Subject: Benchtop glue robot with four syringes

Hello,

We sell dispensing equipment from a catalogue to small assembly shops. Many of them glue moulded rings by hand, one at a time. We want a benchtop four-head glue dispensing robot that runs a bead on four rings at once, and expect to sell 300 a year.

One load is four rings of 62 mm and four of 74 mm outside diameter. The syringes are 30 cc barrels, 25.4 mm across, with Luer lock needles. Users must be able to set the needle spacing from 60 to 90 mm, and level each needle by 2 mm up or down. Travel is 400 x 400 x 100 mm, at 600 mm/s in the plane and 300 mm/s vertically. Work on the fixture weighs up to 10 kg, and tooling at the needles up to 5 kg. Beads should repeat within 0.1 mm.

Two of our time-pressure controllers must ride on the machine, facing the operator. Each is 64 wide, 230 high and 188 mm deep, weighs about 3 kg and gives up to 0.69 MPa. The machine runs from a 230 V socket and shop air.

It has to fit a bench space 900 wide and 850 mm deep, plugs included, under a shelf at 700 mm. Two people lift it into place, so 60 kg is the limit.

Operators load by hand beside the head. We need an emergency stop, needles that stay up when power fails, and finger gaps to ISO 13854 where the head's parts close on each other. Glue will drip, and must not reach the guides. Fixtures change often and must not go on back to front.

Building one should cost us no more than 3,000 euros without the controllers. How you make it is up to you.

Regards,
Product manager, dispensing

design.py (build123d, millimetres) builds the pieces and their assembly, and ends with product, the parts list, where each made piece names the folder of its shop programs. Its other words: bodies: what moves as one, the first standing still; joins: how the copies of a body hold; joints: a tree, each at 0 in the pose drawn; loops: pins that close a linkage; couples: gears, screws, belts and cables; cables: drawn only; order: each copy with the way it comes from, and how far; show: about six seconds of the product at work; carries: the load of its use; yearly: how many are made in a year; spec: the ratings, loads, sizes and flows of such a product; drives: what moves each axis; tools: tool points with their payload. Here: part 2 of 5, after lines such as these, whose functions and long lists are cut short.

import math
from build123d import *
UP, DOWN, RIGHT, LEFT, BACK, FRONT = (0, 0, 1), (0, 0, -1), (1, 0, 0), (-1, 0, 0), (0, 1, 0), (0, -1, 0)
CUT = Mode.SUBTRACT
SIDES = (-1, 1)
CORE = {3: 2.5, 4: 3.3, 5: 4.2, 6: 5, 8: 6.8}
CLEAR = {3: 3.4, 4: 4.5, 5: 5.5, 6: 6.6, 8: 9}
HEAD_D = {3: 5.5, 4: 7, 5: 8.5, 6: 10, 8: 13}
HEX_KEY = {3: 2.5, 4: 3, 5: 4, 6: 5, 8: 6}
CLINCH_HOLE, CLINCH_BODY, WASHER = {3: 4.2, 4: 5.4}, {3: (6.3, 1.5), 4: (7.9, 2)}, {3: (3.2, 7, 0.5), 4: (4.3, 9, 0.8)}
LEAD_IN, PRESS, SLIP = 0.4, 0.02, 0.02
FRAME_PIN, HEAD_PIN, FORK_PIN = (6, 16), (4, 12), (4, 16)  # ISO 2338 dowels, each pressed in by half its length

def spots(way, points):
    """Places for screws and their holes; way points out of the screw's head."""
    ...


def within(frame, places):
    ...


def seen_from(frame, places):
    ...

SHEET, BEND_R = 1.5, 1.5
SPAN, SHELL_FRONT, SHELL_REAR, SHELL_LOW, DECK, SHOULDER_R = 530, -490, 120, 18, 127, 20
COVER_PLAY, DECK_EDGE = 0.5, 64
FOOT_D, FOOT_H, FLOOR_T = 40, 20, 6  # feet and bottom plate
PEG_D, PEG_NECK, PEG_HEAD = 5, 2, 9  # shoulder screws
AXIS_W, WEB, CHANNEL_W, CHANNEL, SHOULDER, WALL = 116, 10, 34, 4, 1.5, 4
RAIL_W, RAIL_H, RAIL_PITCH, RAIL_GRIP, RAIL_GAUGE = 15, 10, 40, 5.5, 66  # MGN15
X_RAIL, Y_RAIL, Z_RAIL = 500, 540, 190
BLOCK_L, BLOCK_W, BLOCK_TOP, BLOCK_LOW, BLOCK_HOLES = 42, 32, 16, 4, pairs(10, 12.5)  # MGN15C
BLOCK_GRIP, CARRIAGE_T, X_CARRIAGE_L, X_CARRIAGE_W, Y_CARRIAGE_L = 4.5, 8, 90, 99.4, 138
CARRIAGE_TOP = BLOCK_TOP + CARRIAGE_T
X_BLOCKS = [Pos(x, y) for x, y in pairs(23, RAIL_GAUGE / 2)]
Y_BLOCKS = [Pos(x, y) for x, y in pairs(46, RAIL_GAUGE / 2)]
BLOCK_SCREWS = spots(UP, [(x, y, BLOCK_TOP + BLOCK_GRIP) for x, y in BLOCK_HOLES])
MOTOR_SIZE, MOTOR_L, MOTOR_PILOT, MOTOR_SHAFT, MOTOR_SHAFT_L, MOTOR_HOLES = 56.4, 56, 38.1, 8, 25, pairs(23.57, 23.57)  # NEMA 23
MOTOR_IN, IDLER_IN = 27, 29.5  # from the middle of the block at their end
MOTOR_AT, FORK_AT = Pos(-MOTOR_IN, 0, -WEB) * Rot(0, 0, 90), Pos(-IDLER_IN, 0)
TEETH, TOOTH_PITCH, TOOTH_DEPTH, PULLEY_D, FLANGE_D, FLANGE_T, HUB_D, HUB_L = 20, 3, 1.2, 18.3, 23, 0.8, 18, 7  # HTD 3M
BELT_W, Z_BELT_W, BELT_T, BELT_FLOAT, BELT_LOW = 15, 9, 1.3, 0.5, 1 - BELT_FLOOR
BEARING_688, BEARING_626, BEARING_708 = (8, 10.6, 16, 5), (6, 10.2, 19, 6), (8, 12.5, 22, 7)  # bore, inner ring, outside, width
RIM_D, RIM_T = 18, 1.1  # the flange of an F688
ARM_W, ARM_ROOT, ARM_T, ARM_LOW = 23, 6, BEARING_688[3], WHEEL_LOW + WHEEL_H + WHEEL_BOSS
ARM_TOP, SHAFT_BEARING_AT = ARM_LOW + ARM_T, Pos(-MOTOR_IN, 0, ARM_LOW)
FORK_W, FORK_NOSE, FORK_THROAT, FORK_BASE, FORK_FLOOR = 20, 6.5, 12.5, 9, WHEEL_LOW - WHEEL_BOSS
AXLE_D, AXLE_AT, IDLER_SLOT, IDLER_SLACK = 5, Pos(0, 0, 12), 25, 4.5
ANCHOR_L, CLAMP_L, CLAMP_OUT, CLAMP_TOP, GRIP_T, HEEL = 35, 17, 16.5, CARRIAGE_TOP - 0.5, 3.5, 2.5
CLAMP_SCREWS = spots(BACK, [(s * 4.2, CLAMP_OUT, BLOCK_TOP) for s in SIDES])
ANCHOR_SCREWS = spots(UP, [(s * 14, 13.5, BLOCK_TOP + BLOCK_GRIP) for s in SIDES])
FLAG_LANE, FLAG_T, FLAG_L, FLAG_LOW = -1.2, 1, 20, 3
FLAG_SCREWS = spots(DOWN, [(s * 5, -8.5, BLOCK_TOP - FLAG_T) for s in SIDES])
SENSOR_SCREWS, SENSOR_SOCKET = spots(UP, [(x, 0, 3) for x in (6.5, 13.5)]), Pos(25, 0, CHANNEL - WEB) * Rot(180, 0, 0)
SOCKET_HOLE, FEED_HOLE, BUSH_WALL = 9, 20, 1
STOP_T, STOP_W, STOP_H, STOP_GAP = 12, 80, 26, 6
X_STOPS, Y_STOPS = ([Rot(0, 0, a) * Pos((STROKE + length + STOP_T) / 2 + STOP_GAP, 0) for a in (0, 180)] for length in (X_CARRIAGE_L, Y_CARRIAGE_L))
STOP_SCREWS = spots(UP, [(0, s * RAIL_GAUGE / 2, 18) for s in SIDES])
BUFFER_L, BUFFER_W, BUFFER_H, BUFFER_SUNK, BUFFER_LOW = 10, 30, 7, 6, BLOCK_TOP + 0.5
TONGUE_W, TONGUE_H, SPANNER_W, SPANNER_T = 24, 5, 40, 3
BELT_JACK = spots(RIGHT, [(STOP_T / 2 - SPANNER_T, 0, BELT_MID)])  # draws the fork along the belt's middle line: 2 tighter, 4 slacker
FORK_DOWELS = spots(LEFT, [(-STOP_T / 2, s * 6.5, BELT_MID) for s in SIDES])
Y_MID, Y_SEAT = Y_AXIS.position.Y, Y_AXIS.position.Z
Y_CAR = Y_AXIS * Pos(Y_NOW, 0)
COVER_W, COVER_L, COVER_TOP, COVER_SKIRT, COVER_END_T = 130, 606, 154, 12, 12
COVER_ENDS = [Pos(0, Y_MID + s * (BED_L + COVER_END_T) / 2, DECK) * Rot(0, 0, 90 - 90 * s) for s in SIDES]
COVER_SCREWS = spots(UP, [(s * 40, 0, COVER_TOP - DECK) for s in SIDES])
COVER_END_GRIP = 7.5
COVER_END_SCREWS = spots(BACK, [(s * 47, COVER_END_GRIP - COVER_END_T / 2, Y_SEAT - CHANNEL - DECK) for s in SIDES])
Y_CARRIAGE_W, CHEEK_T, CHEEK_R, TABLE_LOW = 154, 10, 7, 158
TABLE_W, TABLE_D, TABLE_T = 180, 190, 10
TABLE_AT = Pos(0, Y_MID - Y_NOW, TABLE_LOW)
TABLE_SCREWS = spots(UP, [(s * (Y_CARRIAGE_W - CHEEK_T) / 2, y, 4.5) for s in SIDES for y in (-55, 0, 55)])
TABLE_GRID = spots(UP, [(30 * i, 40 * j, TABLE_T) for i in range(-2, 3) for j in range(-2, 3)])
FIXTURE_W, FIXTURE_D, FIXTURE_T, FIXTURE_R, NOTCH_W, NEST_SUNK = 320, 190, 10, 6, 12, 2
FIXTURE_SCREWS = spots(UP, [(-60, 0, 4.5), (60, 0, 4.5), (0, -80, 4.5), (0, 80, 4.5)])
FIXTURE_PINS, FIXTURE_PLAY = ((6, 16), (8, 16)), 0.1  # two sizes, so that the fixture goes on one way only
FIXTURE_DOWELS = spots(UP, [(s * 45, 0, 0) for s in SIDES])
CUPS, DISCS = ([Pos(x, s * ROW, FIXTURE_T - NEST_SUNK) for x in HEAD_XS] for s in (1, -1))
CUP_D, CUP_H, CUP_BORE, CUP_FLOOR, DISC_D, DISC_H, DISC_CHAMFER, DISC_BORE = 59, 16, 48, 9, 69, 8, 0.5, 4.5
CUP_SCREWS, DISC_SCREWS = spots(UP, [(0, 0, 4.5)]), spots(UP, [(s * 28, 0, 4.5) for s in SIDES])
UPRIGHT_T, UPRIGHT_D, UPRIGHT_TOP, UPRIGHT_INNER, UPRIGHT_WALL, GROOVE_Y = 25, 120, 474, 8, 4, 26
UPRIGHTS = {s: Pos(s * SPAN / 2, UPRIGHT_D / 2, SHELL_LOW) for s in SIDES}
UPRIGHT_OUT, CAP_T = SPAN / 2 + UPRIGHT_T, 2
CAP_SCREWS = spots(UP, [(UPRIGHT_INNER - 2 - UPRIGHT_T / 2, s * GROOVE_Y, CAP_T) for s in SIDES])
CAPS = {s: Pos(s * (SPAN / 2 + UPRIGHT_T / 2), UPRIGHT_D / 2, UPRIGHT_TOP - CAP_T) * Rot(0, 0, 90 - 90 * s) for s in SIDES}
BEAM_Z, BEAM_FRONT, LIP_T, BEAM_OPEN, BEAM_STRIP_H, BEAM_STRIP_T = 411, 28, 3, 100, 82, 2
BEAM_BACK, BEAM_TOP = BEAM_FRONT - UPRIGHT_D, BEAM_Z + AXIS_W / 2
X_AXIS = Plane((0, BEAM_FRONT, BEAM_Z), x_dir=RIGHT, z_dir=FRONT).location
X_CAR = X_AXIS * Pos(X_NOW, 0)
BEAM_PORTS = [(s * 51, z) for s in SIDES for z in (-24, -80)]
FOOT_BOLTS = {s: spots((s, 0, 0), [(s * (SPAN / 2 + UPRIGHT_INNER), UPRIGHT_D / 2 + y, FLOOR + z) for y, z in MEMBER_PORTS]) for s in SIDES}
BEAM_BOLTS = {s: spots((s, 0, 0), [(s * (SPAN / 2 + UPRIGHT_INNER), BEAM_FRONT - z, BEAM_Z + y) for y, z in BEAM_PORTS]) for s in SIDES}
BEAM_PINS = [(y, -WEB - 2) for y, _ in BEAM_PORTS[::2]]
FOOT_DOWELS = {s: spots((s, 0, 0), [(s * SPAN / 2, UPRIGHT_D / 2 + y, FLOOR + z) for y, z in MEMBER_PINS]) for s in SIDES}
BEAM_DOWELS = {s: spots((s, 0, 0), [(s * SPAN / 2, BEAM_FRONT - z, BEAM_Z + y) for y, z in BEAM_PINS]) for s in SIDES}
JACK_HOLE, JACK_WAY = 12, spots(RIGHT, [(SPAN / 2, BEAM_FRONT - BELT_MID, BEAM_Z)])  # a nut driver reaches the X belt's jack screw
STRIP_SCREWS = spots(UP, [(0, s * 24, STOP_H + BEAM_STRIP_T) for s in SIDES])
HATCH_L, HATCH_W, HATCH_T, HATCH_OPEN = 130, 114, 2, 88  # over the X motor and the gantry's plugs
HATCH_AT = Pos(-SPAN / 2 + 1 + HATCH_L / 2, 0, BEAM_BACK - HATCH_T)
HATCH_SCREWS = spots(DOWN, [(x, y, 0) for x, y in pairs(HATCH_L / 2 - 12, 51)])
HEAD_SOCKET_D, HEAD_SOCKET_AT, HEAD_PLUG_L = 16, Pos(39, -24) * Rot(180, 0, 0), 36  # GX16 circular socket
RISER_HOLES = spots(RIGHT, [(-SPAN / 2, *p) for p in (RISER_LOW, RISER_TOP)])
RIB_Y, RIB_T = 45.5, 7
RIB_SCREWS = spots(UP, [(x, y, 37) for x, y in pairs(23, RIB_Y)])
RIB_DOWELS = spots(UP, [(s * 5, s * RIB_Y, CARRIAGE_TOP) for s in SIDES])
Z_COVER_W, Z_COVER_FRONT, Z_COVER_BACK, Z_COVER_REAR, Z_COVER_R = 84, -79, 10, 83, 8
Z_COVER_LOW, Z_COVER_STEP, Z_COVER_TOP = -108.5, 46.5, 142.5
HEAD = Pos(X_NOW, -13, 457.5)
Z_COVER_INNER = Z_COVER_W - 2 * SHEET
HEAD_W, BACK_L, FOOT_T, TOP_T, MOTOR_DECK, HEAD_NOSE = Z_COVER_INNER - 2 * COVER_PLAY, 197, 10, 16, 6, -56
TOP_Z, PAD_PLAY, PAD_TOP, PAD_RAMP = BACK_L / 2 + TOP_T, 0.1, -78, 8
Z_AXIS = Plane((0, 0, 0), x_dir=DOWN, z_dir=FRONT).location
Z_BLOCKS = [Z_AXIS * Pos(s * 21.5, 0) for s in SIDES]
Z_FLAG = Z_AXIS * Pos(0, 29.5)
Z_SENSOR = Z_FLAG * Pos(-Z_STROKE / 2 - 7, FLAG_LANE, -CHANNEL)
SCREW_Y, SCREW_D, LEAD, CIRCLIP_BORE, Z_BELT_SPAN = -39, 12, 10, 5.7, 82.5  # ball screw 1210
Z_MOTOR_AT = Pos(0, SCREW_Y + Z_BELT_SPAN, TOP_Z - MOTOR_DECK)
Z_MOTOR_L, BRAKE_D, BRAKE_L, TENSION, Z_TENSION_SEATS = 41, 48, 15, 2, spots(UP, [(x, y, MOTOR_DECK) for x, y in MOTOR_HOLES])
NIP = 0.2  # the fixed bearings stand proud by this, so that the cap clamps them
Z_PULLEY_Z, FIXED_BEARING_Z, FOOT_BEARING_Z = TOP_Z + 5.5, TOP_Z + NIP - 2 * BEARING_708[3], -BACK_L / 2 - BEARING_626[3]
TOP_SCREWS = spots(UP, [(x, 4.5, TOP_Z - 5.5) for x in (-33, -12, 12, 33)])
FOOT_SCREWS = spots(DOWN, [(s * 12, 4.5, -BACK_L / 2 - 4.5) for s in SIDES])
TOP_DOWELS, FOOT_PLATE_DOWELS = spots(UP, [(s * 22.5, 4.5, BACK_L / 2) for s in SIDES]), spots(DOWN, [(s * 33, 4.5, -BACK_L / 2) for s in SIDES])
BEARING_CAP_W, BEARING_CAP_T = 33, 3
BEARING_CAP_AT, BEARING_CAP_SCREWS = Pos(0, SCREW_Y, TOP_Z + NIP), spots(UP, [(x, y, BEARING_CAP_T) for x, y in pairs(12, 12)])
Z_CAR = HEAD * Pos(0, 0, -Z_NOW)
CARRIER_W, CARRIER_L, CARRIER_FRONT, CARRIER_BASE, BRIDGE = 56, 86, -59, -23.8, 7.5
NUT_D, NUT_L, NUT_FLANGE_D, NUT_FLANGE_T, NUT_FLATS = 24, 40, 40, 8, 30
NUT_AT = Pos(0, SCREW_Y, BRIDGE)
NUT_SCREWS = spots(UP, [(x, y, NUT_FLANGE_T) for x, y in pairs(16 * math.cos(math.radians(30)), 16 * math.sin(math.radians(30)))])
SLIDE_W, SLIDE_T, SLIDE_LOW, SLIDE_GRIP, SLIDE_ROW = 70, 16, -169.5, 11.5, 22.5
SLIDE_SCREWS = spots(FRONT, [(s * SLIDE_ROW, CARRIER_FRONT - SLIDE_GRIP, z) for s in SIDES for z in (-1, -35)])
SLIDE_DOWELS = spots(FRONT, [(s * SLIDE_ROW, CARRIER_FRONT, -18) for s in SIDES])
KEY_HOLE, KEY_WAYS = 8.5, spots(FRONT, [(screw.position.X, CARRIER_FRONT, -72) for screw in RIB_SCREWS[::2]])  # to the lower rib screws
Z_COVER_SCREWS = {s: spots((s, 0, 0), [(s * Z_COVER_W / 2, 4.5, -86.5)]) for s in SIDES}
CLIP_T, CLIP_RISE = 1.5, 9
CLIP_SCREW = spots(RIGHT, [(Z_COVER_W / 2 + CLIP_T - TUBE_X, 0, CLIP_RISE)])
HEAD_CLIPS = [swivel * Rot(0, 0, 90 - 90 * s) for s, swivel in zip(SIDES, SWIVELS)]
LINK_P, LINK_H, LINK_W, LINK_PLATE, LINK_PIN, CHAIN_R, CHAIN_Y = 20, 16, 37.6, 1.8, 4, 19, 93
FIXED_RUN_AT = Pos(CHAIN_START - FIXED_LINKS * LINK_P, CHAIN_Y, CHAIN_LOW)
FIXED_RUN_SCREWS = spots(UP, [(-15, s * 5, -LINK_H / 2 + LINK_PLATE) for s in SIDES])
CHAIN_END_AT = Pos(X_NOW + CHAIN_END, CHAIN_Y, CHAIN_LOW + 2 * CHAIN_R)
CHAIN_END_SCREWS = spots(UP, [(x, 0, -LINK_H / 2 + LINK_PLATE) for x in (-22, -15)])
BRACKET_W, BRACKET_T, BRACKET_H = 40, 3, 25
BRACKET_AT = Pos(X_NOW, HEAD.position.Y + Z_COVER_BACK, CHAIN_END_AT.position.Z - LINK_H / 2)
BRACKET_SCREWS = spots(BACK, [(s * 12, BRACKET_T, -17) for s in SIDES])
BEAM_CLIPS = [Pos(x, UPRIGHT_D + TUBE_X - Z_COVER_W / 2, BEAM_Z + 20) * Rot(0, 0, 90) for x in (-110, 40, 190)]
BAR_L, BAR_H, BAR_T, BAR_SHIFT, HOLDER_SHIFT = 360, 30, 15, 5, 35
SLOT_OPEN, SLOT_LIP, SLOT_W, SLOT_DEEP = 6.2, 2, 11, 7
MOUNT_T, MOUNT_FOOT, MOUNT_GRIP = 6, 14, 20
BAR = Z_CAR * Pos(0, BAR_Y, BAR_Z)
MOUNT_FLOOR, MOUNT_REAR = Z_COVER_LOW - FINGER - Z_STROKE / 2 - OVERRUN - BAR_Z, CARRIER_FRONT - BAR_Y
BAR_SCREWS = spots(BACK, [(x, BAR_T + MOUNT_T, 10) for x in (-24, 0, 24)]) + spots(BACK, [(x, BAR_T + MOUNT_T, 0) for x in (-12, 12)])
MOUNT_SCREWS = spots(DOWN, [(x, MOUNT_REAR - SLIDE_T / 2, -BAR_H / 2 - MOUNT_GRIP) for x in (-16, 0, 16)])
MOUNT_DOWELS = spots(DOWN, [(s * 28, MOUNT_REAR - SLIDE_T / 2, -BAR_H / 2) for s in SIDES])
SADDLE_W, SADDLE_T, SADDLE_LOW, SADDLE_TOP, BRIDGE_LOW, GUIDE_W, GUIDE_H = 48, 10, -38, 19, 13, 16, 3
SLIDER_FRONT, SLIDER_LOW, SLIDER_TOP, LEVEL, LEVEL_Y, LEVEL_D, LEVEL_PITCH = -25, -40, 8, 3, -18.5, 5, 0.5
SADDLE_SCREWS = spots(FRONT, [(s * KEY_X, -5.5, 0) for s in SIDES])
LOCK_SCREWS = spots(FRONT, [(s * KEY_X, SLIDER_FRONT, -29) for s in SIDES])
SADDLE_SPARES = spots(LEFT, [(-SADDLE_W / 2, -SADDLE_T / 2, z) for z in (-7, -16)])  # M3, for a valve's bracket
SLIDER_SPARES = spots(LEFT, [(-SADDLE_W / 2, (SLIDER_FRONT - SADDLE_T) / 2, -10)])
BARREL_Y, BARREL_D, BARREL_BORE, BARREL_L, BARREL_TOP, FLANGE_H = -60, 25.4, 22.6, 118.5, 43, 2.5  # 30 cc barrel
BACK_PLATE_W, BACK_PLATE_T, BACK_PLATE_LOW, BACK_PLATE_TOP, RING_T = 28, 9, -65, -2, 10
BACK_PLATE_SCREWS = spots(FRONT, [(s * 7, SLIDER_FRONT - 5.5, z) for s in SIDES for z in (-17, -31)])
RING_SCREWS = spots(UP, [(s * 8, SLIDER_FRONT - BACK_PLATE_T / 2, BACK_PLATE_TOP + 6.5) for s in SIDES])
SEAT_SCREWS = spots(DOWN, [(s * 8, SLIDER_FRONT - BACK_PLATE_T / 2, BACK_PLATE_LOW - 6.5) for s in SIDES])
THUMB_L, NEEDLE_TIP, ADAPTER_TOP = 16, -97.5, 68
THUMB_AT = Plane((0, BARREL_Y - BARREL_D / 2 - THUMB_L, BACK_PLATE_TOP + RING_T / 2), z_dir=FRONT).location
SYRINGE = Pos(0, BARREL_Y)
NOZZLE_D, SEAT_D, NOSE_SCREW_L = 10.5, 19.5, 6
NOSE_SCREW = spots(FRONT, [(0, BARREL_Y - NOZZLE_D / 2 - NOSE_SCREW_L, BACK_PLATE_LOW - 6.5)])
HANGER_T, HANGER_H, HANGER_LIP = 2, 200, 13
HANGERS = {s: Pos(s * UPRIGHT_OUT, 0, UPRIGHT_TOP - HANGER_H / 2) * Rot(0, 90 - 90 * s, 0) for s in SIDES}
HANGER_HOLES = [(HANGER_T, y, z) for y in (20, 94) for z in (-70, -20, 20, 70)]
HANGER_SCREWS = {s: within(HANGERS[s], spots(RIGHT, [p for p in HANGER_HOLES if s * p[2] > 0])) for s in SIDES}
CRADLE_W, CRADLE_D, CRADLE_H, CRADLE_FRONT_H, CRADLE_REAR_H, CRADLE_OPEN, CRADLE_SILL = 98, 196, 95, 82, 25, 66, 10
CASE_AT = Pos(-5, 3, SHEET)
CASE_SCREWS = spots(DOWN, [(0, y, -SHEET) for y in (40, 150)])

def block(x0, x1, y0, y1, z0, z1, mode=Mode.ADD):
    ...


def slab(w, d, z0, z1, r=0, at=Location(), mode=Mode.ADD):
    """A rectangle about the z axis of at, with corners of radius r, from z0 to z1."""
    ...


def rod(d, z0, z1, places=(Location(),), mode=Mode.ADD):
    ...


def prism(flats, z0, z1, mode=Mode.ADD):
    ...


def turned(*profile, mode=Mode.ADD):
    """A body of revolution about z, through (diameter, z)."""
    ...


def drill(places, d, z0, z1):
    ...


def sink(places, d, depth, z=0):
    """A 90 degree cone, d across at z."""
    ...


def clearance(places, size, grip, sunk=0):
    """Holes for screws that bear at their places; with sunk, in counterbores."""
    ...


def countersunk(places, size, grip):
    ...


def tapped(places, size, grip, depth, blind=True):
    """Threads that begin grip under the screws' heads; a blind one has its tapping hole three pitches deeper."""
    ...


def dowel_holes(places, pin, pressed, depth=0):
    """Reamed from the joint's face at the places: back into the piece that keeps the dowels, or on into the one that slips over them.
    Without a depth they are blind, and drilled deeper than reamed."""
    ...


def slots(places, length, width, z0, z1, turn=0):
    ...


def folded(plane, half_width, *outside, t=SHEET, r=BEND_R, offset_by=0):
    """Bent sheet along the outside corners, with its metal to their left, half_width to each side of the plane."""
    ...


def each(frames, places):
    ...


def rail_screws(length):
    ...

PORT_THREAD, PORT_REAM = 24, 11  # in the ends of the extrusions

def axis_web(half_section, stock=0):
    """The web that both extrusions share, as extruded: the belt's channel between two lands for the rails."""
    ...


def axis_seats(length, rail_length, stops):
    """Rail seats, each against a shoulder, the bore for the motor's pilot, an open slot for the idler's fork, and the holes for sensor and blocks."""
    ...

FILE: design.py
def beam_section():
    """A box behind the web, with four M6 screw ports and solid corners for dowels, and two lips in front."""
    edge, boss = AXIS_W / 2, 6
    front = axis_web([(edge, -WEB), (edge, BEAM_FRONT), (BEAM_OPEN / 2, BEAM_FRONT), (BEAM_OPEN / 2, BEAM_FRONT - LIP_T), (edge - WALL, BEAM_FRONT - LIP_T)])
    with BuildSketch(Plane.YZ) as box:
        with Locations((0, -WEB)):
            Rectangle(AXIS_W, -WEB - BEAM_BACK, align=(Align.CENTER, Align.MAX))
            Rectangle(AXIS_W - 2 * WALL, -WEB - BEAM_BACK - WALL, align=(Align.CENTER, Align.MAX), mode=CUT)
        with Locations(*BEAM_PORTS, *BEAM_PINS):
            Rectangle(2 * boss, 2 * boss)
        with Locations(*[(y, BEAM_BACK + boss) for y, _ in BEAM_PORTS[::2]]):
            Rectangle(2 * boss, 2 * boss)
        with Locations(*BEAM_PORTS):
            Circle(CORE[6] / 2, mode=CUT)
    return front + box.sketch


HATCH_REACH = HATCH_L - 11


def make_beam():
    with BuildPart() as beam:
        extrude(beam_section(), SPAN / 2, both=True)
        axis_seats(SPAN, X_RAIL, X_STOPS)
        slab(2 * HATCH_REACH, HATCH_OPEN, 0, WALL, 7, Pos(-SPAN / 2, 0, BEAM_BACK), CUT)
        tapped(within(HATCH_AT, HATCH_SCREWS), 3, HATCH_T, 5.5)
        tapped(seen_from(X_AXIS, BEAM_BOLTS[-1] + BEAM_BOLTS[1]), 6, UPRIGHT_INNER, PORT_THREAD, False)
        tapped(seen_from(X_AXIS, within(FIXED_RUN_AT, FIXED_RUN_SCREWS)), 3, LINK_PLATE, WALL, False)
        tapped(seen_from(X_AXIS, each(BEAM_CLIPS, CLIP_SCREW)), 3, CLIP_T, WALL, False)
        dowel_holes(seen_from(X_AXIS, BEAM_DOWELS[-1] + BEAM_DOWELS[1]), FRAME_PIN, True, PORT_REAM)
    return beam.part


def make_idler_fork():
    """Its axle clamps the idler's hub between its legs; it slides on two dowels, and the jack screw draws it"""
    rear, half = FORK_THROAT + FORK_BASE, FORK_W / 2
    gap = IDLER_IN - STOP_T / 2 - rear
    with BuildPart() as fork:
        block(-FORK_NOSE, rear, -half, half, FORK_FLOOR - ARM_T, ARM_TOP)
        block(-FORK_NOSE, FORK_THROAT, -half, half, FORK_FLOOR, ARM_LOW, CUT)
        clearance([AXLE_AT], AXLE_D, ARM_T, ARM_T)
        tapped([AXLE_AT], AXLE_D, AXLE_AT.position.Z - FORK_FLOOR, ARM_T, False)
        tapped(seen_from(FORK_AT, BELT_JACK), 4, STOP_T - SPANNER_T + gap, FORK_BASE, False)
        dowel_holes(seen_from(FORK_AT, FORK_DOWELS), FORK_PIN, False, gap + FORK_BASE)
    return fork.part


BELT_OUT = PULLEY_D / 2 + BELT_T


def make_belt_anchor():
    """Hangs under the carriage, against the belt's back"""
    with BuildPart() as anchor:
        block(-ANCHOR_L / 2, ANCHOR_L / 2, BELT_OUT, CLAMP_OUT, BELT_LOW, BLOCK_TOP)
        block(-CLAMP_L / 2, CLAMP_L / 2, BELT_OUT, CLAMP_OUT, BLOCK_TOP, CLAMP_TOP)
        countersunk(CLAMP_SCREWS, 3, CLAMP_OUT - BELT_OUT)
        tapped(ANCHOR_SCREWS, 3, BLOCK_GRIP, 7)
    return anchor.part


def make_belt_grip():
    """Rocks on its heel, and presses its ribs between five teeth of the endless belt"""
    face = PULLEY_D / 2
    with BuildPart() as grip:
        block(-CLAMP_L / 2, CLAMP_L / 2, face - GRIP_T, face, BELT_LOW, CLAMP_TOP)
        block(-CLAMP_L / 2, CLAMP_L / 2, face, BELT_OUT, CLAMP_TOP - HEEL, CLAMP_TOP)
        slots([Pos(k * TOOTH_PITCH, face, BELT_LOW) * Rot(90, 0, 0) for k in range(-2, 3)], 2 * BELT_W, 2, 0, TOOTH_DEPTH, 90)
        tapped(CLAMP_SCREWS, 3, CLAMP_OUT - PULLEY_D / 2, GRIP_T, False)
    return grip.part


def make_flag():
    """Breaks the home sensor's beam"""
    with BuildPart() as flag:
        blade = FLAG_LANE + FLAG_T / 2
        folded(Plane.YZ, FLAG_L / 2, (blade, FLAG_LOW), (blade, BLOCK_TOP), (blade - 11.5, BLOCK_TOP), t=FLAG_T, r=FLAG_T)
        clearance(FLAG_SCREWS, 3, FLAG_T)
    return flag.part


def end_block():
    """Holds a buffer, and on the beam the front strip."""
    slab(STOP_T, STOP_W, 0, STOP_H)
    slab(2 * BUFFER_SUNK, BUFFER_W + 8, BUFFER_LOW, STOP_H, 3.5, Pos(-STOP_T / 2, 0), CUT)
    clearance(STOP_SCREWS, 4, STOP_SCREWS[0].position.Z, STOP_H)
    tapped(STRIP_SCREWS, 3, BEAM_STRIP_T, 8)


def make_stop_block():
    """At the idler's end. The jack screw's head lies in a recess, where a spanner reaches it from above"""
    with BuildPart() as stop:
        end_block()
        slab(STOP_T, TONGUE_W, -TONGUE_H, 0)
        slab(2 * STOP_T, SPANNER_W, -TONGUE_H, STOP_H, 7, Pos(1.5 * STOP_T - SPANNER_T, 0), CUT)
        clearance(BELT_JACK, 4, STOP_T)
        dowel_holes(FORK_DOWELS, FORK_PIN, True, STOP_T)
    return stop.part


def make_bearing_block():
    """At the motor's end. Its arm carries the shaft beyond the pulley, and the shaft centres it before its screws are tightened"""
    with BuildPart() as support:
        end_block()
        block(-MOTOR_IN, -STOP_T / 2, -ARM_W / 2, ARM_W / 2, ARM_LOW, ARM_TOP)
        rod(ARM_W, 0, ARM_T, [SHAFT_BEARING_AT])
        fillet([e for e in support.edges().filter_by(Axis.Z) if abs(e.center().X + STOP_T / 2) < 0.01 and abs(abs(e.center().Y) - ARM_W / 2) < 0.01], ARM_ROOT)
        drill([SHAFT_BEARING_AT], BEARING_688[2] + SLIP, 0, ARM_T)
        drill([SHAFT_BEARING_AT], RIM_D + 0.4, ARM_T - RIM_T, ARM_T)
    return support.part


def carriage_holes(blocks):
    clearance(each(blocks, BLOCK_SCREWS) + ANCHOR_SCREWS, 3, BLOCK_GRIP, CARRIAGE_T - BLOCK_GRIP)
    tapped(FLAG_SCREWS, 3, FLAG_T, CARRIAGE_T, False)
    slab(CLAMP_L + 3.5, 14.4, BLOCK_TOP, CARRIAGE_TOP, 2.8, Pos(0, CLAMP_OUT - 5.7), CUT)


# Y axis

def y_carriage_section(stock=0):
    """A U that hooks round both skirts of the cover; the blocks' seat and the cheeks' tops are milled."""
    with BuildSketch(Plane.YZ) as section:
        with Locations((0, BLOCK_TOP)):
            Rectangle(Y_CARRIAGE_W, TABLE_LOW - Y_SEAT - BLOCK_TOP + stock, align=(Align.CENTER, Align.MIN))
        fillet(section.vertices().group_by(Axis.Y)[0], CHEEK_R)
        with Locations((0, BLOCK_TOP - stock)):
            Rectangle(Y_CARRIAGE_W - 2 * CHEEK_R, CARRIAGE_T, align=(Align.CENTER, Align.MIN))
        with Locations((0, CARRIAGE_TOP)):
            RectangleRounded(Y_CARRIAGE_W - 2 * CHEEK_T, Y_CARRIAGE_W, 2, align=(Align.CENTER, Align.MIN), mode=CUT)
    return section.sketch


def make_y_carriage():
    with BuildPart() as carriage:
        extrude(y_carriage_section(), Y_CARRIAGE_L / 2, both=True)
        carriage_holes(Y_BLOCKS)
        tapped(seen_from(Y_CAR, within(TABLE_AT, TABLE_SCREWS)), 5, TABLE_SCREWS[0].position.Z, 13)
    return carriage.part


def make_y_cover():
    half = COVER_W / 2
    with BuildPart() as cover:
        folded(Plane.XZ, COVER_L / 2, (half, -COVER_SKIRT), (half, 0), (-half, 0), (-half, -COVER_SKIRT))
        clearance(seen_from(Pos(0, Y_MID, COVER_TOP), each(COVER_ENDS, COVER_SCREWS)), 3, SHEET)
    return cover.part


def make_cover_end():
    with BuildPart() as end:
        slab(COVER_W - 2 * SHEET - 0.6, COVER_END_T, Y_SEAT - WEB + 0.5 - DECK, COVER_TOP - SHEET - DECK)
        fillet(end.edges().filter_by(Axis.Y).group_by(Axis.Z)[-1], 2)
        tapped(COVER_SCREWS, 3, SHEET, 8)
        clearance(COVER_END_SCREWS, 4, COVER_END_GRIP, COVER_END_T)
    return end.part


def make_table():
    with BuildPart() as table:
        slab(TABLE_W, TABLE_D, 0, TABLE_T, 2)
        clearance(TABLE_SCREWS, 5, TABLE_SCREWS[0].position.Z, TABLE_T)
        tapped(TABLE_GRID, 5, 0, TABLE_T, False)
        for place, pin in zip(FIXTURE_DOWELS, FIXTURE_PINS):
            dowel_holes([Pos(0, 0, TABLE_T) * place], pin, True, TABLE_T)
    return table.part


def make_fixture_plate():
    with BuildPart() as plate:
        slab(FIXTURE_W, FIXTURE_D, 0, FIXTURE_T, FIXTURE_R)
        slots([Pos(s * FIXTURE_W / 2, 0) for s in SIDES], NOTCH_W, NOTCH_W, 0, FIXTURE_T)
        drill(CUPS, CUP_D + 0.2, 0, NEST_SUNK)
        drill(DISCS, DISC_D + 0.2, 0, NEST_SUNK)
        tapped(each(CUPS, CUP_SCREWS), 3, CUP_SCREWS[0].position.Z, FIXTURE_T - NEST_SUNK, False)
        tapped(each(DISCS, DISC_SCREWS), 3, DISC_SCREWS[0].position.Z, FIXTURE_T - NEST_SUNK, False)
        clearance(FIXTURE_SCREWS, 5, FIXTURE_SCREWS[0].position.Z, FIXTURE_T)
        for place, (d, _) in zip(FIXTURE_DOWELS, FIXTURE_PINS):
            drill([place], d + FIXTURE_PLAY, 0, FIXTURE_T)
    return plate.part


def make_cup_nest():
    with BuildPart() as cup:
        turned((0, 0), (CUP_D, 0), (CUP_D, CUP_H - 1), (CUP_D - 2, CUP_H), (CUP_BORE, CUP_H), (CUP_BORE, CUP_FLOOR), (0, CUP_FLOOR))
        clearance(CUP_SCREWS, 3, CUP_SCREWS[0].position.Z, CUP_H)
    return cup.part


def make_disc_nest():
    with BuildPart() as disc:
        turned((0, 0), (DISC_D, 0), (DISC_D, DISC_H - DISC_CHAMFER), (DISC_D - 2 * DISC_CHAMFER, DISC_H), (0, DISC_H))
        clearance(DISC_SCREWS, 3, DISC_SCREWS[0].position.Z, DISC_H)
        drill([Location()], DISC_BORE, 0, DISC_H)
    return disc.part


# Gantry

def upright_section(side):
    """Three cells; the thick wall, which the bolts bear on, faces the beam and has two grooves."""
    cell = UPRIGHT_T - UPRIGHT_INNER - UPRIGHT_WALL
    outer = UPRIGHT_D / 2 - GROOVE_Y - 1.5 * UPRIGHT_WALL
    with BuildSketch() as section:
        with Locations((side * UPRIGHT_T / 2, 0)):
            RectangleRounded(UPRIGHT_T, UPRIGHT_D, 1)
        with Locations((side * (UPRIGHT_INNER + cell / 2), 0)):
            RectangleRounded(cell, 2 * GROOVE_Y - UPRIGHT_WALL, 1, mode=CUT)
            with Locations(*[(0, s * (GROOVE_Y + (UPRIGHT_WALL + outer) / 2)) for s in SIDES]):
                RectangleRounded(cell, outer, 1, mode=CUT)
        with Locations(*[(0, s * GROOVE_Y) for s in SIDES]):
            Rectangle(2, 3, mode=CUT)
    return section.sketch


UPRIGHT_L = UPRIGHT_TOP - CAP_T - SHELL_LOW


def upright(side):
    extrude(upright_section(side), UPRIGHT_L)
    clearance(seen_from(UPRIGHTS[side], FOOT_BOLTS[side]), 8, UPRIGHT_INNER, UPRIGHT_T)
    clearance(seen_from(UPRIGHTS[side], BEAM_BOLTS[side]), 6, UPRIGHT_INNER, UPRIGHT_T)
    dowel_holes(seen_from(UPRIGHTS[side], FOOT_DOWELS[side] + BEAM_DOWELS[side]), FRAME_PIN, False, UPRIGHT_INNER)
    tapped(seen_from(UPRIGHTS[side], HANGER_SCREWS[side]), 4, HANGER_T, UPRIGHT_WALL, False)
    tapped(seen_from(UPRIGHTS[side], within(CAPS[side], CAP_SCREWS)), 3, CAP_T, 8)


def make_left_upright():
    with BuildPart() as left:
        upright(-1)
        drill(seen_from(UPRIGHTS[-1], RISER_HOLES), FEED_HOLE, -UPRIGHT_INNER, 0)
    return left.part


def make_right_upright():
    with BuildPart() as right:
        upright(1)
        drill(seen_from(UPRIGHTS[1], JACK_WAY), JACK_HOLE, 0, UPRIGHT_T)
    return right.part


def make_upright_cap():
    with BuildPart() as cap:
        slab(UPRIGHT_T, UPRIGHT_D, 0, CAP_T, 1)
        clearance(CAP_SCREWS, 3, CAP_T)
    return cap.part


def make_beam_strip():
    with BuildPart() as strip:
        slab(SPAN - 1, BEAM_STRIP_H, STOP_H, STOP_H + BEAM_STRIP_T)
        clearance(each(X_STOPS, STRIP_SCREWS), 3, BEAM_STRIP_T)
    return strip.part


def make_motor_hatch():
    with BuildPart() as hatch:
        slab(HATCH_L, HATCH_W, 0, HATCH_T, 3)
        slots([Pos(-27, y) for y in range(-30, 31, 10)], 44, 4, 0, HATCH_T)
        drill([HEAD_SOCKET_AT], HEAD_SOCKET_D + 0.2, -HATCH_T, 0)
        clearance(HATCH_SCREWS, 3, HATCH_T)
    return hatch.part


def make_x_carriage():
    """Runs behind the beam's strip"""
    with BuildPart() as carriage:
        slab(X_CARRIAGE_L, X_CARRIAGE_W, BLOCK_TOP, CARRIAGE_TOP, 2)
        carriage_holes(X_BLOCKS)
        tapped(RIB_SCREWS, 4, RIB_SCREWS[0].position.Z - CARRIAGE_TOP, CARRIAGE_T, False)
        dowel_holes(RIB_DOWELS, HEAD_PIN, True, CARRIAGE_T)
    return carriage.part


# Z head

def make_z_back_plate():
    """Two ribs reach through the beam's gaps to the X carriage. Its foot widens into pads for the Z cover's screws, where the cover's walls are free to spring"""
    on_beam, pad = HEAD.inverse() * X_CAR, Z_COVER_INNER / 2 - PAD_PLAY
    with BuildPart() as plate:
        block(-pad, pad, -1, Z_COVER_BACK, -BACK_L / 2, BACK_L / 2)
        for s in SIDES:
            slab(2 * pad, RIB_T, CARRIAGE_TOP, CARRIAGE_TOP + RIB_T, at=on_beam * Pos(0, s * RIB_Y))
        with BuildSketch(Plane.XZ):
            Polygon((pad, PAD_TOP), (pad, BACK_L / 2), (HEAD_W / 2, BACK_L / 2), (HEAD_W / 2, PAD_TOP + PAD_RAMP), align=None)
            mirror(about=Plane.YZ)
        extrude(amount=Z_COVER_BACK + RIB_T, both=True, mode=CUT)
        block(-RAIL_W / 2 - 0.05, RAIL_W / 2 + 0.05, -1, 0, -BACK_L / 2, BACK_L / 2, CUT)
        tapped(within(Z_AXIS, rail_screws(Z_RAIL)), 3, RAIL_GRIP, 7.3)
        clearance(within(on_beam, RIB_SCREWS), 4, RIB_SCREWS[0].position.Z - CARRIAGE_TOP, 6)
        slab(44, 18, 0, CHANNEL + 1, 4, Z_SENSOR * Pos(13, 0), CUT)
        tapped(within(Z_SENSOR, SENSOR_SCREWS), 3, 3, Z_COVER_BACK - CHANNEL, False)
        drill([Z_SENSOR * SENSOR_SOCKET], SOCKET_HOLE, CHANNEL - Z_COVER_BACK, 0)
        tapped(seen_from(HEAD, within(BRACKET_AT, BRACKET_SCREWS)), 4, BRACKET_T, Z_COVER_BACK + 1, False)
        tapped(TOP_SCREWS, 5, TOP_T - 5.5, 11)
        tapped(FOOT_SCREWS, 5, 4.5, 13)
        tapped(Z_COVER_SCREWS[-1] + Z_COVER_SCREWS[1], 3, SHEET + PAD_PLAY, 7.5)
        dowel_holes(within(on_beam, RIB_DOWELS), HEAD_PIN, False, RIB_T + Z_COVER_BACK)
        dowel_holes(TOP_DOWELS + FOOT_PLATE_DOWELS, HEAD_PIN, True)
    return plate.part


def make_z_top_plate():
    """Holds the screw's fixed bearings, and the motor in slots"""
    axis, motor = Pos(0, SCREW_Y), Z_MOTOR_AT.position
    rear = motor.Y + MOTOR_SIZE / 2 + 4
    with BuildPart() as plate:
        slab(HEAD_W, rear - HEAD_NOSE, BACK_L / 2, TOP_Z, 4, Pos(0, (rear + HEAD_NOSE) / 2))
        block(-HEAD_W, HEAD_W, Z_COVER_BACK + 1, rear, BACK_L / 2, motor.Z, CUT)
        drill([axis], BEARING_708[2], FIXED_BEARING_Z, TOP_Z)
        sink([axis], BEARING_708[2] + 2 * LEAD_IN, LEAD_IN, TOP_Z)
        drill([axis], 18, BACK_L / 2, FIXED_BEARING_Z)
        tapped(within(BEARING_CAP_AT, BEARING_CAP_SCREWS), 3, BEARING_CAP_T + NIP, 8)
        slots([Z_MOTOR_AT], 2 * TENSION, MOTOR_PILOT + 0.1, 0, MOTOR_DECK, 90)
        slots([Z_MOTOR_AT * Pos(p) for p in MOTOR_HOLES], 2 * TENSION, CLEAR[4], 0, MOTOR_DECK, 90)
        clearance(TOP_SCREWS, 5, TOP_T, TOP_T)
        dowel_holes(TOP_DOWELS, HEAD_PIN, False, TOP_T)
        tapped(each(HEAD_CLIPS, CLIP_SCREW), 3, CLIP_T + SHEET + COVER_PLAY, 8)
    return plate.part


def make_z_foot_plate():
    """Holds the screw's lower bearing"""
    axis, rear = Pos(0, SCREW_Y), Z_COVER_BACK + 1.5
    with BuildPart() as plate:
        slab(HEAD_W, rear - HEAD_NOSE, -BACK_L / 2 - FOOT_T, -BACK_L / 2, 4, Pos(0, (rear + HEAD_NOSE) / 2))
        drill([axis], BEARING_626[2] - PRESS, FOOT_BEARING_Z, -BACK_L / 2)
        sink([axis], BEARING_626[2] + 2 * LEAD_IN, LEAD_IN, -BACK_L / 2)
        drill([axis], 15, -BACK_L / 2 - FOOT_T, FOOT_BEARING_Z)
        clearance(FOOT_SCREWS, 5, FOOT_T, FOOT_T)
        dowel_holes(FOOT_PLATE_DOWELS, HEAD_PIN, False, FOOT_T)
    return plate.part


def make_bearing_cap():
    with BuildPart() as cap:
        slab(BEARING_CAP_W, BEARING_CAP_W, 0, BEARING_CAP_T, 4)
        drill([Location()], 18, 0, BEARING_CAP_T)
        clearance(BEARING_CAP_SCREWS, 3, BEARING_CAP_T)
    return cap.part


def make_z_carrier():
    """Joins the blocks, the ball nut and the slide"""
    with BuildPart() as carrier:
        block(-CARRIER_W / 2, CARRIER_W / 2, CARRIER_FRONT, -BLOCK_TOP, -CARRIER_L / 2, CARRIER_L / 2)
        block(-CARRIER_W / 2, CARRIER_W / 2, CARRIER_FRONT, CARRIER_BASE, BRIDGE, CARRIER_L / 2, CUT)
        slab(36, CARRIER_L, -CARRIER_BASE, -CARRIER_FRONT, 5.5, Pos(0, 0, -BRIDGE + 1 - CARRIER_L / 2) * Rot(90, 0, 0), CUT)
        clearance(each(Z_BLOCKS, BLOCK_SCREWS), 3, BLOCK_GRIP, 4)
        drill([NUT_AT], NUT_D + 0.05, -2 * BRIDGE, 0)
        sink([NUT_AT], NUT_D + 0.05 + 2 * LEAD_IN, LEAD_IN)
        tapped(within(NUT_AT, NUT_SCREWS), 4, NUT_FLANGE_T, 9)
        tapped(SLIDE_SCREWS, 4, SLIDE_GRIP, 10)
        dowel_holes(SLIDE_DOWELS, HEAD_PIN, True)
        tapped(within(Z_FLAG, FLAG_SCREWS), 3, FLAG_T, 7)
    return carrier.part

def make_z_slide():
    with BuildPart() as slide:
        block(-SLIDE_W / 2, SLIDE_W / 2, CARRIER_FRONT - SLIDE_T, CARRIER_FRONT, SLIDE_LOW, BRIDGE)
        clearance(SLIDE_SCREWS, 4, SLIDE_GRIP, SLIDE_T)
        dowel_holes(SLIDE_DOWELS, HEAD_PIN, False, SLIDE_T)
        drill(KEY_WAYS, KEY_HOLE, 0, SLIDE_T)
        tapped(seen_from(Z_CAR, within(BAR, MOUNT_SCREWS)), 5, MOUNT_GRIP, 12)
        dowel_holes(seen_from(Z_CAR, within(BAR, MOUNT_DOWELS)), HEAD_PIN, True)
    return slide.part


def make_key_plug():
    """Closes a key hole flush, so that no fingertip enters it; an M3 screw draws it out"""
    d = KEY_HOLE + 0.08
    with BuildPart() as plug:
        turned((0, 0), (d - 1, 0), (d, 0.5), (d, SLIDE_T), (0, SLIDE_T))
        tapped([Pos(0, 0, SLIDE_T)], 3, 0, 6)
    return plug.part


def mount_section():
    """A U: the bar sits on a ledge of its front leg, the slide on its rear leg, and the Z cover's front wall passes down between them."""
    low, seat, leg, rear_leg = MOUNT_FLOOR - MOUNT_FOOT, -BAR_H / 2, BAR_T + MOUNT_T, MOUNT_REAR - SLIDE_T
    with BuildSketch(Plane.YZ) as section:
        Polygon((1, low), (MOUNT_REAR, low), (MOUNT_REAR, seat), (rear_leg, seat), (rear_leg, MOUNT_FLOOR), (leg, MOUNT_FLOOR), (leg, BAR_H / 2), (BAR_T, BAR_H / 2), (BAR_T, seat), (1, seat), align=None)
    return section.sketch


def make_bar_mount():
    with BuildPart() as mount:
        extrude(mount_section(), SLIDE_W / 2, both=True)
        countersunk(BAR_SCREWS, 4, MOUNT_T)
        clearance(MOUNT_SCREWS, 5, MOUNT_GRIP, MOUNT_FOOT)
        dowel_holes(MOUNT_DOWELS, HEAD_PIN, False)
    return mount.part


Z_SEAM = Z_COVER_FRONT + 24


def make_z_cover():
    """Its right wall is a piece of its own, so that the punch comes free"""
    half = Z_COVER_W / 2
    with BuildPart() as cover:
        folded(Plane.XY, (Z_COVER_TOP - Z_COVER_LOW) / 2, (-half, Z_COVER_REAR), (-half, Z_COVER_FRONT), (half, Z_COVER_FRONT), (half, Z_SEAM),
               r=Z_COVER_R - SHEET, offset_by=(Z_COVER_TOP + Z_COVER_LOW) / 2)
        block(-half, half, Z_COVER_BACK, Z_COVER_REAR, Z_COVER_LOW, Z_COVER_STEP, CUT)
        clearance(Z_COVER_SCREWS[-1] + within(HEAD_CLIPS[0], CLIP_SCREW), 3, SHEET + CLIP_T)
    return cover.part


def make_z_side():
    """Welded to the cover, and ground flush."""
    with BuildPart() as side:
        block(Z_COVER_INNER / 2, Z_COVER_W / 2, Z_SEAM, Z_COVER_BACK, Z_COVER_LOW, Z_COVER_TOP)
        block(Z_COVER_INNER / 2, Z_COVER_W / 2, Z_COVER_BACK, Z_COVER_REAR, Z_COVER_STEP, Z_COVER_TOP)
        clearance(Z_COVER_SCREWS[1] + within(HEAD_CLIPS[1], CLIP_SCREW), 3, SHEET + CLIP_T)
    return side.part


def make_z_lid():
    """Welded into the cover's top and rear, and ground flush; its notch passes down over the motor's plug."""
    nose, plug_z = Z_COVER_FRONT + SHEET, (Z_MOTOR_AT * motor_socket(Z_MOTOR_L)).position.Z
    with BuildPart() as lid:
        folded(Plane.YZ, Z_COVER_INNER / 2, (Z_COVER_REAR, Z_COVER_STEP + 20), (Z_COVER_REAR, Z_COVER_TOP), (nose, Z_COVER_TOP))
        fillet(lid.edges().filter_by(Axis.Z).group_by(Axis.Y)[0], Z_COVER_R - SHEET)
        slab(26, 36, 0, SHEET, 4, Pos(0, Z_COVER_REAR, plug_z - 9) * Rot(90, 0, 0), CUT)
    return lid.part


def make_chain_bracket():
    reach = CHAIN_Y + LINK_W / 2 - BRACKET_AT.position.Y
    with BuildPart() as bracket:
        folded(Plane.YZ, BRACKET_W / 2, (reach, 0), (0, 0), (0, -BRACKET_H), t=BRACKET_T, r=BRACKET_T)
        clearance(BRACKET_SCREWS, 4, BRACKET_T)
        tapped(seen_from(BRACKET_AT, within(CHAIN_END_AT, CHAIN_END_SCREWS)), 3, LINK_PLATE, BRACKET_T, False)
    return bracket.part


# Crossbar and holders

def bar_section():
    with BuildSketch(Plane.YZ) as section:
        RectangleRounded(BAR_T, BAR_H, 0.5, align=(Align.MIN, Align.CENTER))
        Rectangle(SLOT_LIP, SLOT_OPEN, align=(Align.MIN, Align.CENTER), mode=CUT)
        with Locations((SLOT_LIP, 0)):
            Rectangle(SLOT_DEEP - SLOT_LIP, SLOT_W, align=(Align.MIN, Align.CENTER), mode=CUT)
    return section.sketch


def make_crossbar():
    with BuildPart() as bar:
        extrude(bar_section(), BAR_L / 2, both=True)
        holes = seen_from(Pos(BAR_SHIFT, 0), BAR_SCREWS)
        tapped(holes[:3], 4, MOUNT_T, 9)
        tapped(holes[3:], 4, MOUNT_T, BAR_T - SLOT_DEEP, False)
    return bar.part


NUT_BAR = (SADDLE_W, 10, 4)


def make_slot_nut():
    length, width, thick = NUT_BAR
    with BuildPart() as nut:
        block(-length / 2, length / 2, SLOT_LIP, SLOT_LIP + thick, -width / 2, width / 2)
        tapped(SADDLE_SCREWS, 4, SLOT_LIP - SADDLE_SCREWS[0].position.Y, thick, False)
    return nut.part


def make_saddle():
    """Its lip rides on the bar, its rib guides the slider, and its bridge holds the level screw."""
    half = SADDLE_W / 2
    with BuildPart() as saddle:
        block(-half, half, -SADDLE_T, 0, SADDLE_LOW, SADDLE_TOP)
        block(-half, half, 0, BAR_T - 3, BAR_H / 2, SADDLE_TOP)
        block(-half, half, SLIDER_FRONT, -SADDLE_T, BRIDGE_LOW, SADDLE_TOP)
        block(-GUIDE_W / 2 + 0.03, GUIDE_W / 2 - 0.03, -SADDLE_T - GUIDE_H, -SADDLE_T, SADDLE_LOW, BRIDGE_LOW - 10)
        clearance(SADDLE_SCREWS, 4, SADDLE_T, SADDLE_T)
        tapped(LOCK_SCREWS, 3, -SLIDER_FRONT - SADDLE_T, SADDLE_T, False)
        tapped(SADDLE_SPARES, 3, 0, 6)
        drill([Pos(0, LEVEL_Y)], LEVEL_D + 0.1, BRIDGE_LOW, SADDLE_TOP)
    return saddle.part


LEVEL_DEPTH = 18


def make_slider():
    with BuildPart() as slider:
        block(-SADDLE_W / 2, SADDLE_W / 2, SLIDER_FRONT, -SADDLE_T, SLIDER_LOW, SLIDER_TOP)
        block(-GUIDE_W / 2, GUIDE_W / 2, -SADDLE_T - GUIDE_H - 0.2, -SADDLE_T, SLIDER_LOW, SLIDER_TOP, CUT)
        slots([Pos(p.position) * Rot(90, 0, 0) for p in LOCK_SCREWS], 2 * LEVEL, CLEAR[3], SLIDER_FRONT + SADDLE_T, 0, 90)
        slots([Pos(p.position.X, SLIDER_FRONT) * Rot(90, 0, 0) for p in SADDLE_SCREWS], 2 * LEVEL, 4.5, SLIDER_FRONT + SADDLE_T, 0, 90)  # for the key, at any level
        tapped(BACK_PLATE_SCREWS, 3, 5.5, 7.5)
        tapped(SLIDER_SPARES, 3, 0, 6)
        drill([Pos(0, LEVEL_Y, SLIDER_TOP)], LEVEL_D, -LEVEL_DEPTH, 0)
        drill([Pos(0, LEVEL_Y, SLIDER_TOP)], LEVEL_D - LEVEL_PITCH, -LEVEL_DEPTH - 2, 0)
    return slider.part


KNURL_D, KNURL_LOW, KNURL_HIGH, LEVEL_TIP, LEVEL_GROOVE, LEVEL_NECK, LEVEL_TOP = 13, 4, 6, -5, 4, 6, 32
CLIP_GROOVE, LEVEL_THREAD = (BRIDGE_LOW - 0.85, BRIDGE_LOW - 0.1), SLIDER_TOP + LEVEL + 0.7


def make_level_screw():
    """M5 x 0.5, held under the bridge by an E-clip."""
    with BuildPart() as screw:
        turned((0, LEVEL_TIP), (LEVEL_D - 1, LEVEL_TIP), (LEVEL_D, LEVEL_TIP + 0.5), (LEVEL_D, SADDLE_TOP), (KNURL_D, SADDLE_TOP), (KNURL_D, LEVEL_TOP), (0, LEVEL_TOP))
        for root, (z0, z1) in ((LEVEL_GROOVE, CLIP_GROOVE), (LEVEL_NECK, (SADDLE_TOP + KNURL_LOW, LEVEL_TOP - KNURL_HIGH))):
            turned((root, z0), (KNURL_D, z0), (KNURL_D, z1), (root, z1), mode=CUT)
    return screw.part


def make_back_plate():
    with BuildPart() as plate:
        block(-BACK_PLATE_W / 2, BACK_PLATE_W / 2, SLIDER_FRONT - BACK_PLATE_T, SLIDER_FRONT, BACK_PLATE_LOW, BACK_PLATE_TOP)
        clearance(BACK_PLATE_SCREWS, 3, 5.5, BACK_PLATE_T)
        clearance(within(Pos(0, 0, -18), BACK_PLATE_SCREWS[1::2]), 3, 5.5, BACK_PLATE_T)  # for a higher setting
        tapped(RING_SCREWS + SEAT_SCREWS, 3, 6.5, 7)
    return plate.part


def holder_arm(nose_y, nose_d, z):
    """A tongue from the back plate out to a round nose."""
    with BuildSketch(Plane.XY.offset(z)) as outline:
        with BuildLine():
            back = BACK_PLATE_W / 2
            Polyline((-nose_d / 2, nose_y), (-nose_d / 2, BARREL_Y + 6), (-back, SLIDER_FRONT - BACK_PLATE_T), (-back, SLIDER_FRONT), (back, SLIDER_FRONT),
                     (back, SLIDER_FRONT - BACK_PLATE_T), (nose_d / 2, BARREL_Y + 6), (nose_d / 2, nose_y))
            ThreePointArc((nose_d / 2, nose_y), (0, nose_y - nose_d / 2), (-nose_d / 2, nose_y))
        make_face()
    extrude(outline.sketch, RING_T, dir=UP)


def make_barrel_ring():
    with BuildPart() as ring:
        holder_arm(BARREL_Y - 4, 32, BACK_PLATE_TOP)
        drill([SYRINGE], BARREL_D + 0.3, BACK_PLATE_TOP, BACK_PLATE_TOP + RING_T)
        clearance(RING_SCREWS, 3, RING_T, RING_T)
        tapped([THUMB_AT], 4, 0, THUMB_L + 1, False)
    return ring.part


def make_barrel_seat():
    """The barrel's cone centres itself here, and a set screw steadies its nozzle."""
    with BuildPart() as seat:
        holder_arm(BARREL_Y, 24, BACK_PLATE_LOW - RING_T)
        drill([SYRINGE], NOZZLE_D + 0.5, BACK_PLATE_LOW - RING_T, BACK_PLATE_LOW)
        sink([SYRINGE], SEAT_D, (SEAT_D - NOZZLE_D - 0.5) / 2, BACK_PLATE_LOW)
        clearance(SEAT_SCREWS, 3, RING_T, RING_T)
        tapped(NOSE_SCREW, 3, -1, NOSE_SCREW_L + 2, False)
    return seat.part


# Cradles

def make_hanger():
    """An angle round the upright's front corner; turned over, it serves the other side."""
    with BuildPart() as hanger:
        folded(Plane.XY, HANGER_H / 2, (-HANGER_LIP, -2 * HANGER_T), (HANGER_T, -2 * HANGER_T), (HANGER_T, UPRIGHT_D), t=HANGER_T, r=HANGER_T)
        clearance(spots(RIGHT, HANGER_HOLES), 4, HANGER_T)
        drill([place for s in SIDES for place in seen_from(HANGERS[s], spots((s, 0, 0), [(s * UPRIGHT_OUT, *list(JACK_WAY[0].position)[1:])]))], JACK_HOLE + 1, 0, HANGER_T)
    return hanger.part


def make_cradle():
    half, corner, gap = CRADLE_W / 2, BEND_R + SHEET, 0.3
    with BuildPart() as cradle:
        folded(Plane.XZ, CRADLE_D / 2 - corner - 1, (-half, CRADLE_H), (-half, 0), (half, 0), (half, CRADLE_H), offset_by=-CRADLE_D / 2)
        folded(Plane.YZ, half - corner - 1, (0, CRADLE_FRONT_H), (0, 0), (CRADLE_D, 0), (CRADLE_D, CRADLE_REAR_H))
        block(-half, half, 0, SHEET, corner + 1, CRADLE_FRONT_H)
        for s in SIDES:
            block(s * half, s * (half - SHEET), SHEET + gap, CRADLE_D, corner + 1, CRADLE_H)
        slab(CRADLE_OPEN, 2 * CRADLE_H, -SHEET, 0, 2, Pos(-2, 0, CRADLE_SILL + CRADLE_H) * Rot(90, 0, 0), CUT)
        clearance(within(CASE_AT, CASE_SCREWS), 4, SHEET)
    return cradle.part


# Standard parts

ORIGIN = [Location()]


def shank(size, length):
    turned((0, -length), (size - 0.7, -length), (size, 0.35 - length), (size, 0), (0, 0))


def make_cap_screw(size, length):
    with BuildPart() as screw:
        shank(size, length)
        turned((0, 0), (HEAD_D[size], 0), (HEAD_D[size], 0.9 * size), (HEAD_D[size] - 0.2 * size, size), (0, size))
        prism(HEX_KEY[size], 0.45 * size, size, CUT)
    return screw.part


def make_button_screw(size, length):
    with BuildPart() as screw:
        shank(size, length)
        turned((0, 0), (1.9 * size, 0), (1.9 * size, 0.08 * size), (1.7 * size, 0.25 * size), (1.3 * size, 0.44 * size), (0.8 * size, 0.55 * size), (0, 0.55 * size))
        prism(HEX_KEY[size] - 0.5, 0.15 * size, size, CUT)
    return screw.part


def make_flat_screw(size, length):
    with BuildPart() as screw:
        shank(size, length)
        turned((0, -0.62 * size), (size, -0.62 * size), (2.24 * size, 0), (0, 0))
        prism(HEX_KEY[size] - 0.5, -0.4 * size, 0, CUT)
    return screw.part


def make_set_screw(size, length):
    with BuildPart() as screw:
        shank(size, length)
        prism(size / 2, -0.4 * length, 0, CUT)
    return screw.part


def make_hex_screw(length):
    with BuildPart() as screw:
        shank(4, length)
        prism(7, 0, 2.8)
    return screw.part


def make_peg():
    with BuildPart() as peg:
        shank(4, FLOOR_T)
        rod(PEG_D, 0, PEG_NECK)
        rod(PEG_HEAD, PEG_NECK, PEG_NECK + 3)
        prism(2.5, PEG_NECK + 1, PEG_NECK + 3, CUT)
    return peg.part


def make_ring(bore, outside, high):
    with BuildPart() as ring:
        rod(outside, 0, high)
        drill(ORIGIN, bore, 0, high)
    return ring.part


def make_inner_ring(bearing):
    return make_ring(bearing[0], bearing[1], bearing[3])


def make_outer_ring(bearing):
    return make_ring(bearing[1] + 0.1, bearing[2], bearing[3])


def make_clinch_nut(size):
    body, high = CLINCH_BODY[size]
    with BuildPart() as nut:
        turned((size, -0.9), (CLINCH_HOLE[size], -0.9), (CLINCH_HOLE[size], 0), (body, 0), (body, high), (size, high))
    return nut.part


def make_clinch_stud():
    with BuildPart() as stud:
        turned((0, 0), (4, 0), (4, 7.55), (3.1, 8), (0, 8))
    return stud.part


def make_hex_nut():
    with BuildPart() as nut:
        prism(7, 0, 3.2)
        drill(ORIGIN, 4, 0, 3.2)
    return nut.part


def make_panel_nut(bore, flats, high, panel=SHEET):
    with BuildPart() as nut:
        prism(flats, -panel - high, -panel)
        drill(ORIGIN, bore, -panel - high, -panel)
    return nut.part


def make_pillar(size, flats, high, stud):
    """Hexagon, with a stud below and a thread above."""
    with BuildPart() as pillar:
        prism(flats, 0, high)
        shank(size, stud)
        drill(ORIGIN, size, max(1, high - 8), high)
    return pillar.part


def make_dowel(d, length):
    with BuildPart() as dowel:
        turned((0, 0), (0.8 * d, 0), (d, 0.1 * d), (d, length - 0.1 * d), (0.8 * d, length), (0, length))
    return dowel.part


def make_e_clip():
    with BuildPart() as clip:
        rod(9, 0, 0.7)
        drill(ORIGIN, LEVEL_GROOVE, 0, 0.7)
        block(0, 5, -1.7, 1.7, 0, 0.7, CUT)
    return clip.part


def make_bush(hole, wall):
    """Lines a hole that leads pass."""
    with BuildPart() as bush:
        turned((hole - 2 * BUSH_WALL, -wall), (hole + 0.08, -wall), (hole + 0.08, 0), (hole + 3, 0), (hole + 3, 1), (hole - 2 * BUSH_WALL, 1))
    return bush.part


def make_foot():
    with BuildPart() as foot:
        shank(8, 14)
        turned((0, 0), (FOOT_D, 0), (FOOT_D - 4, FOOT_H), (0, FOOT_H))
    return foot.part


# Bought drive parts

def make_rail(length):
    with BuildPart() as rail:
        block(-length / 2, length / 2, -RAIL_W / 2, RAIL_W / 2, 0, RAIL_H)
        for s in SIDES:
            block(-length / 2, length / 2, s * (RAIL_W / 2 - 1), s * RAIL_W / 2, 5.8, 8.2, CUT)
        drill(rail_screws(length), 3.5, -RAIL_GRIP, 0)
        drill(rail_screws(length), 6, 0, RAIL_H)
    return rail.part
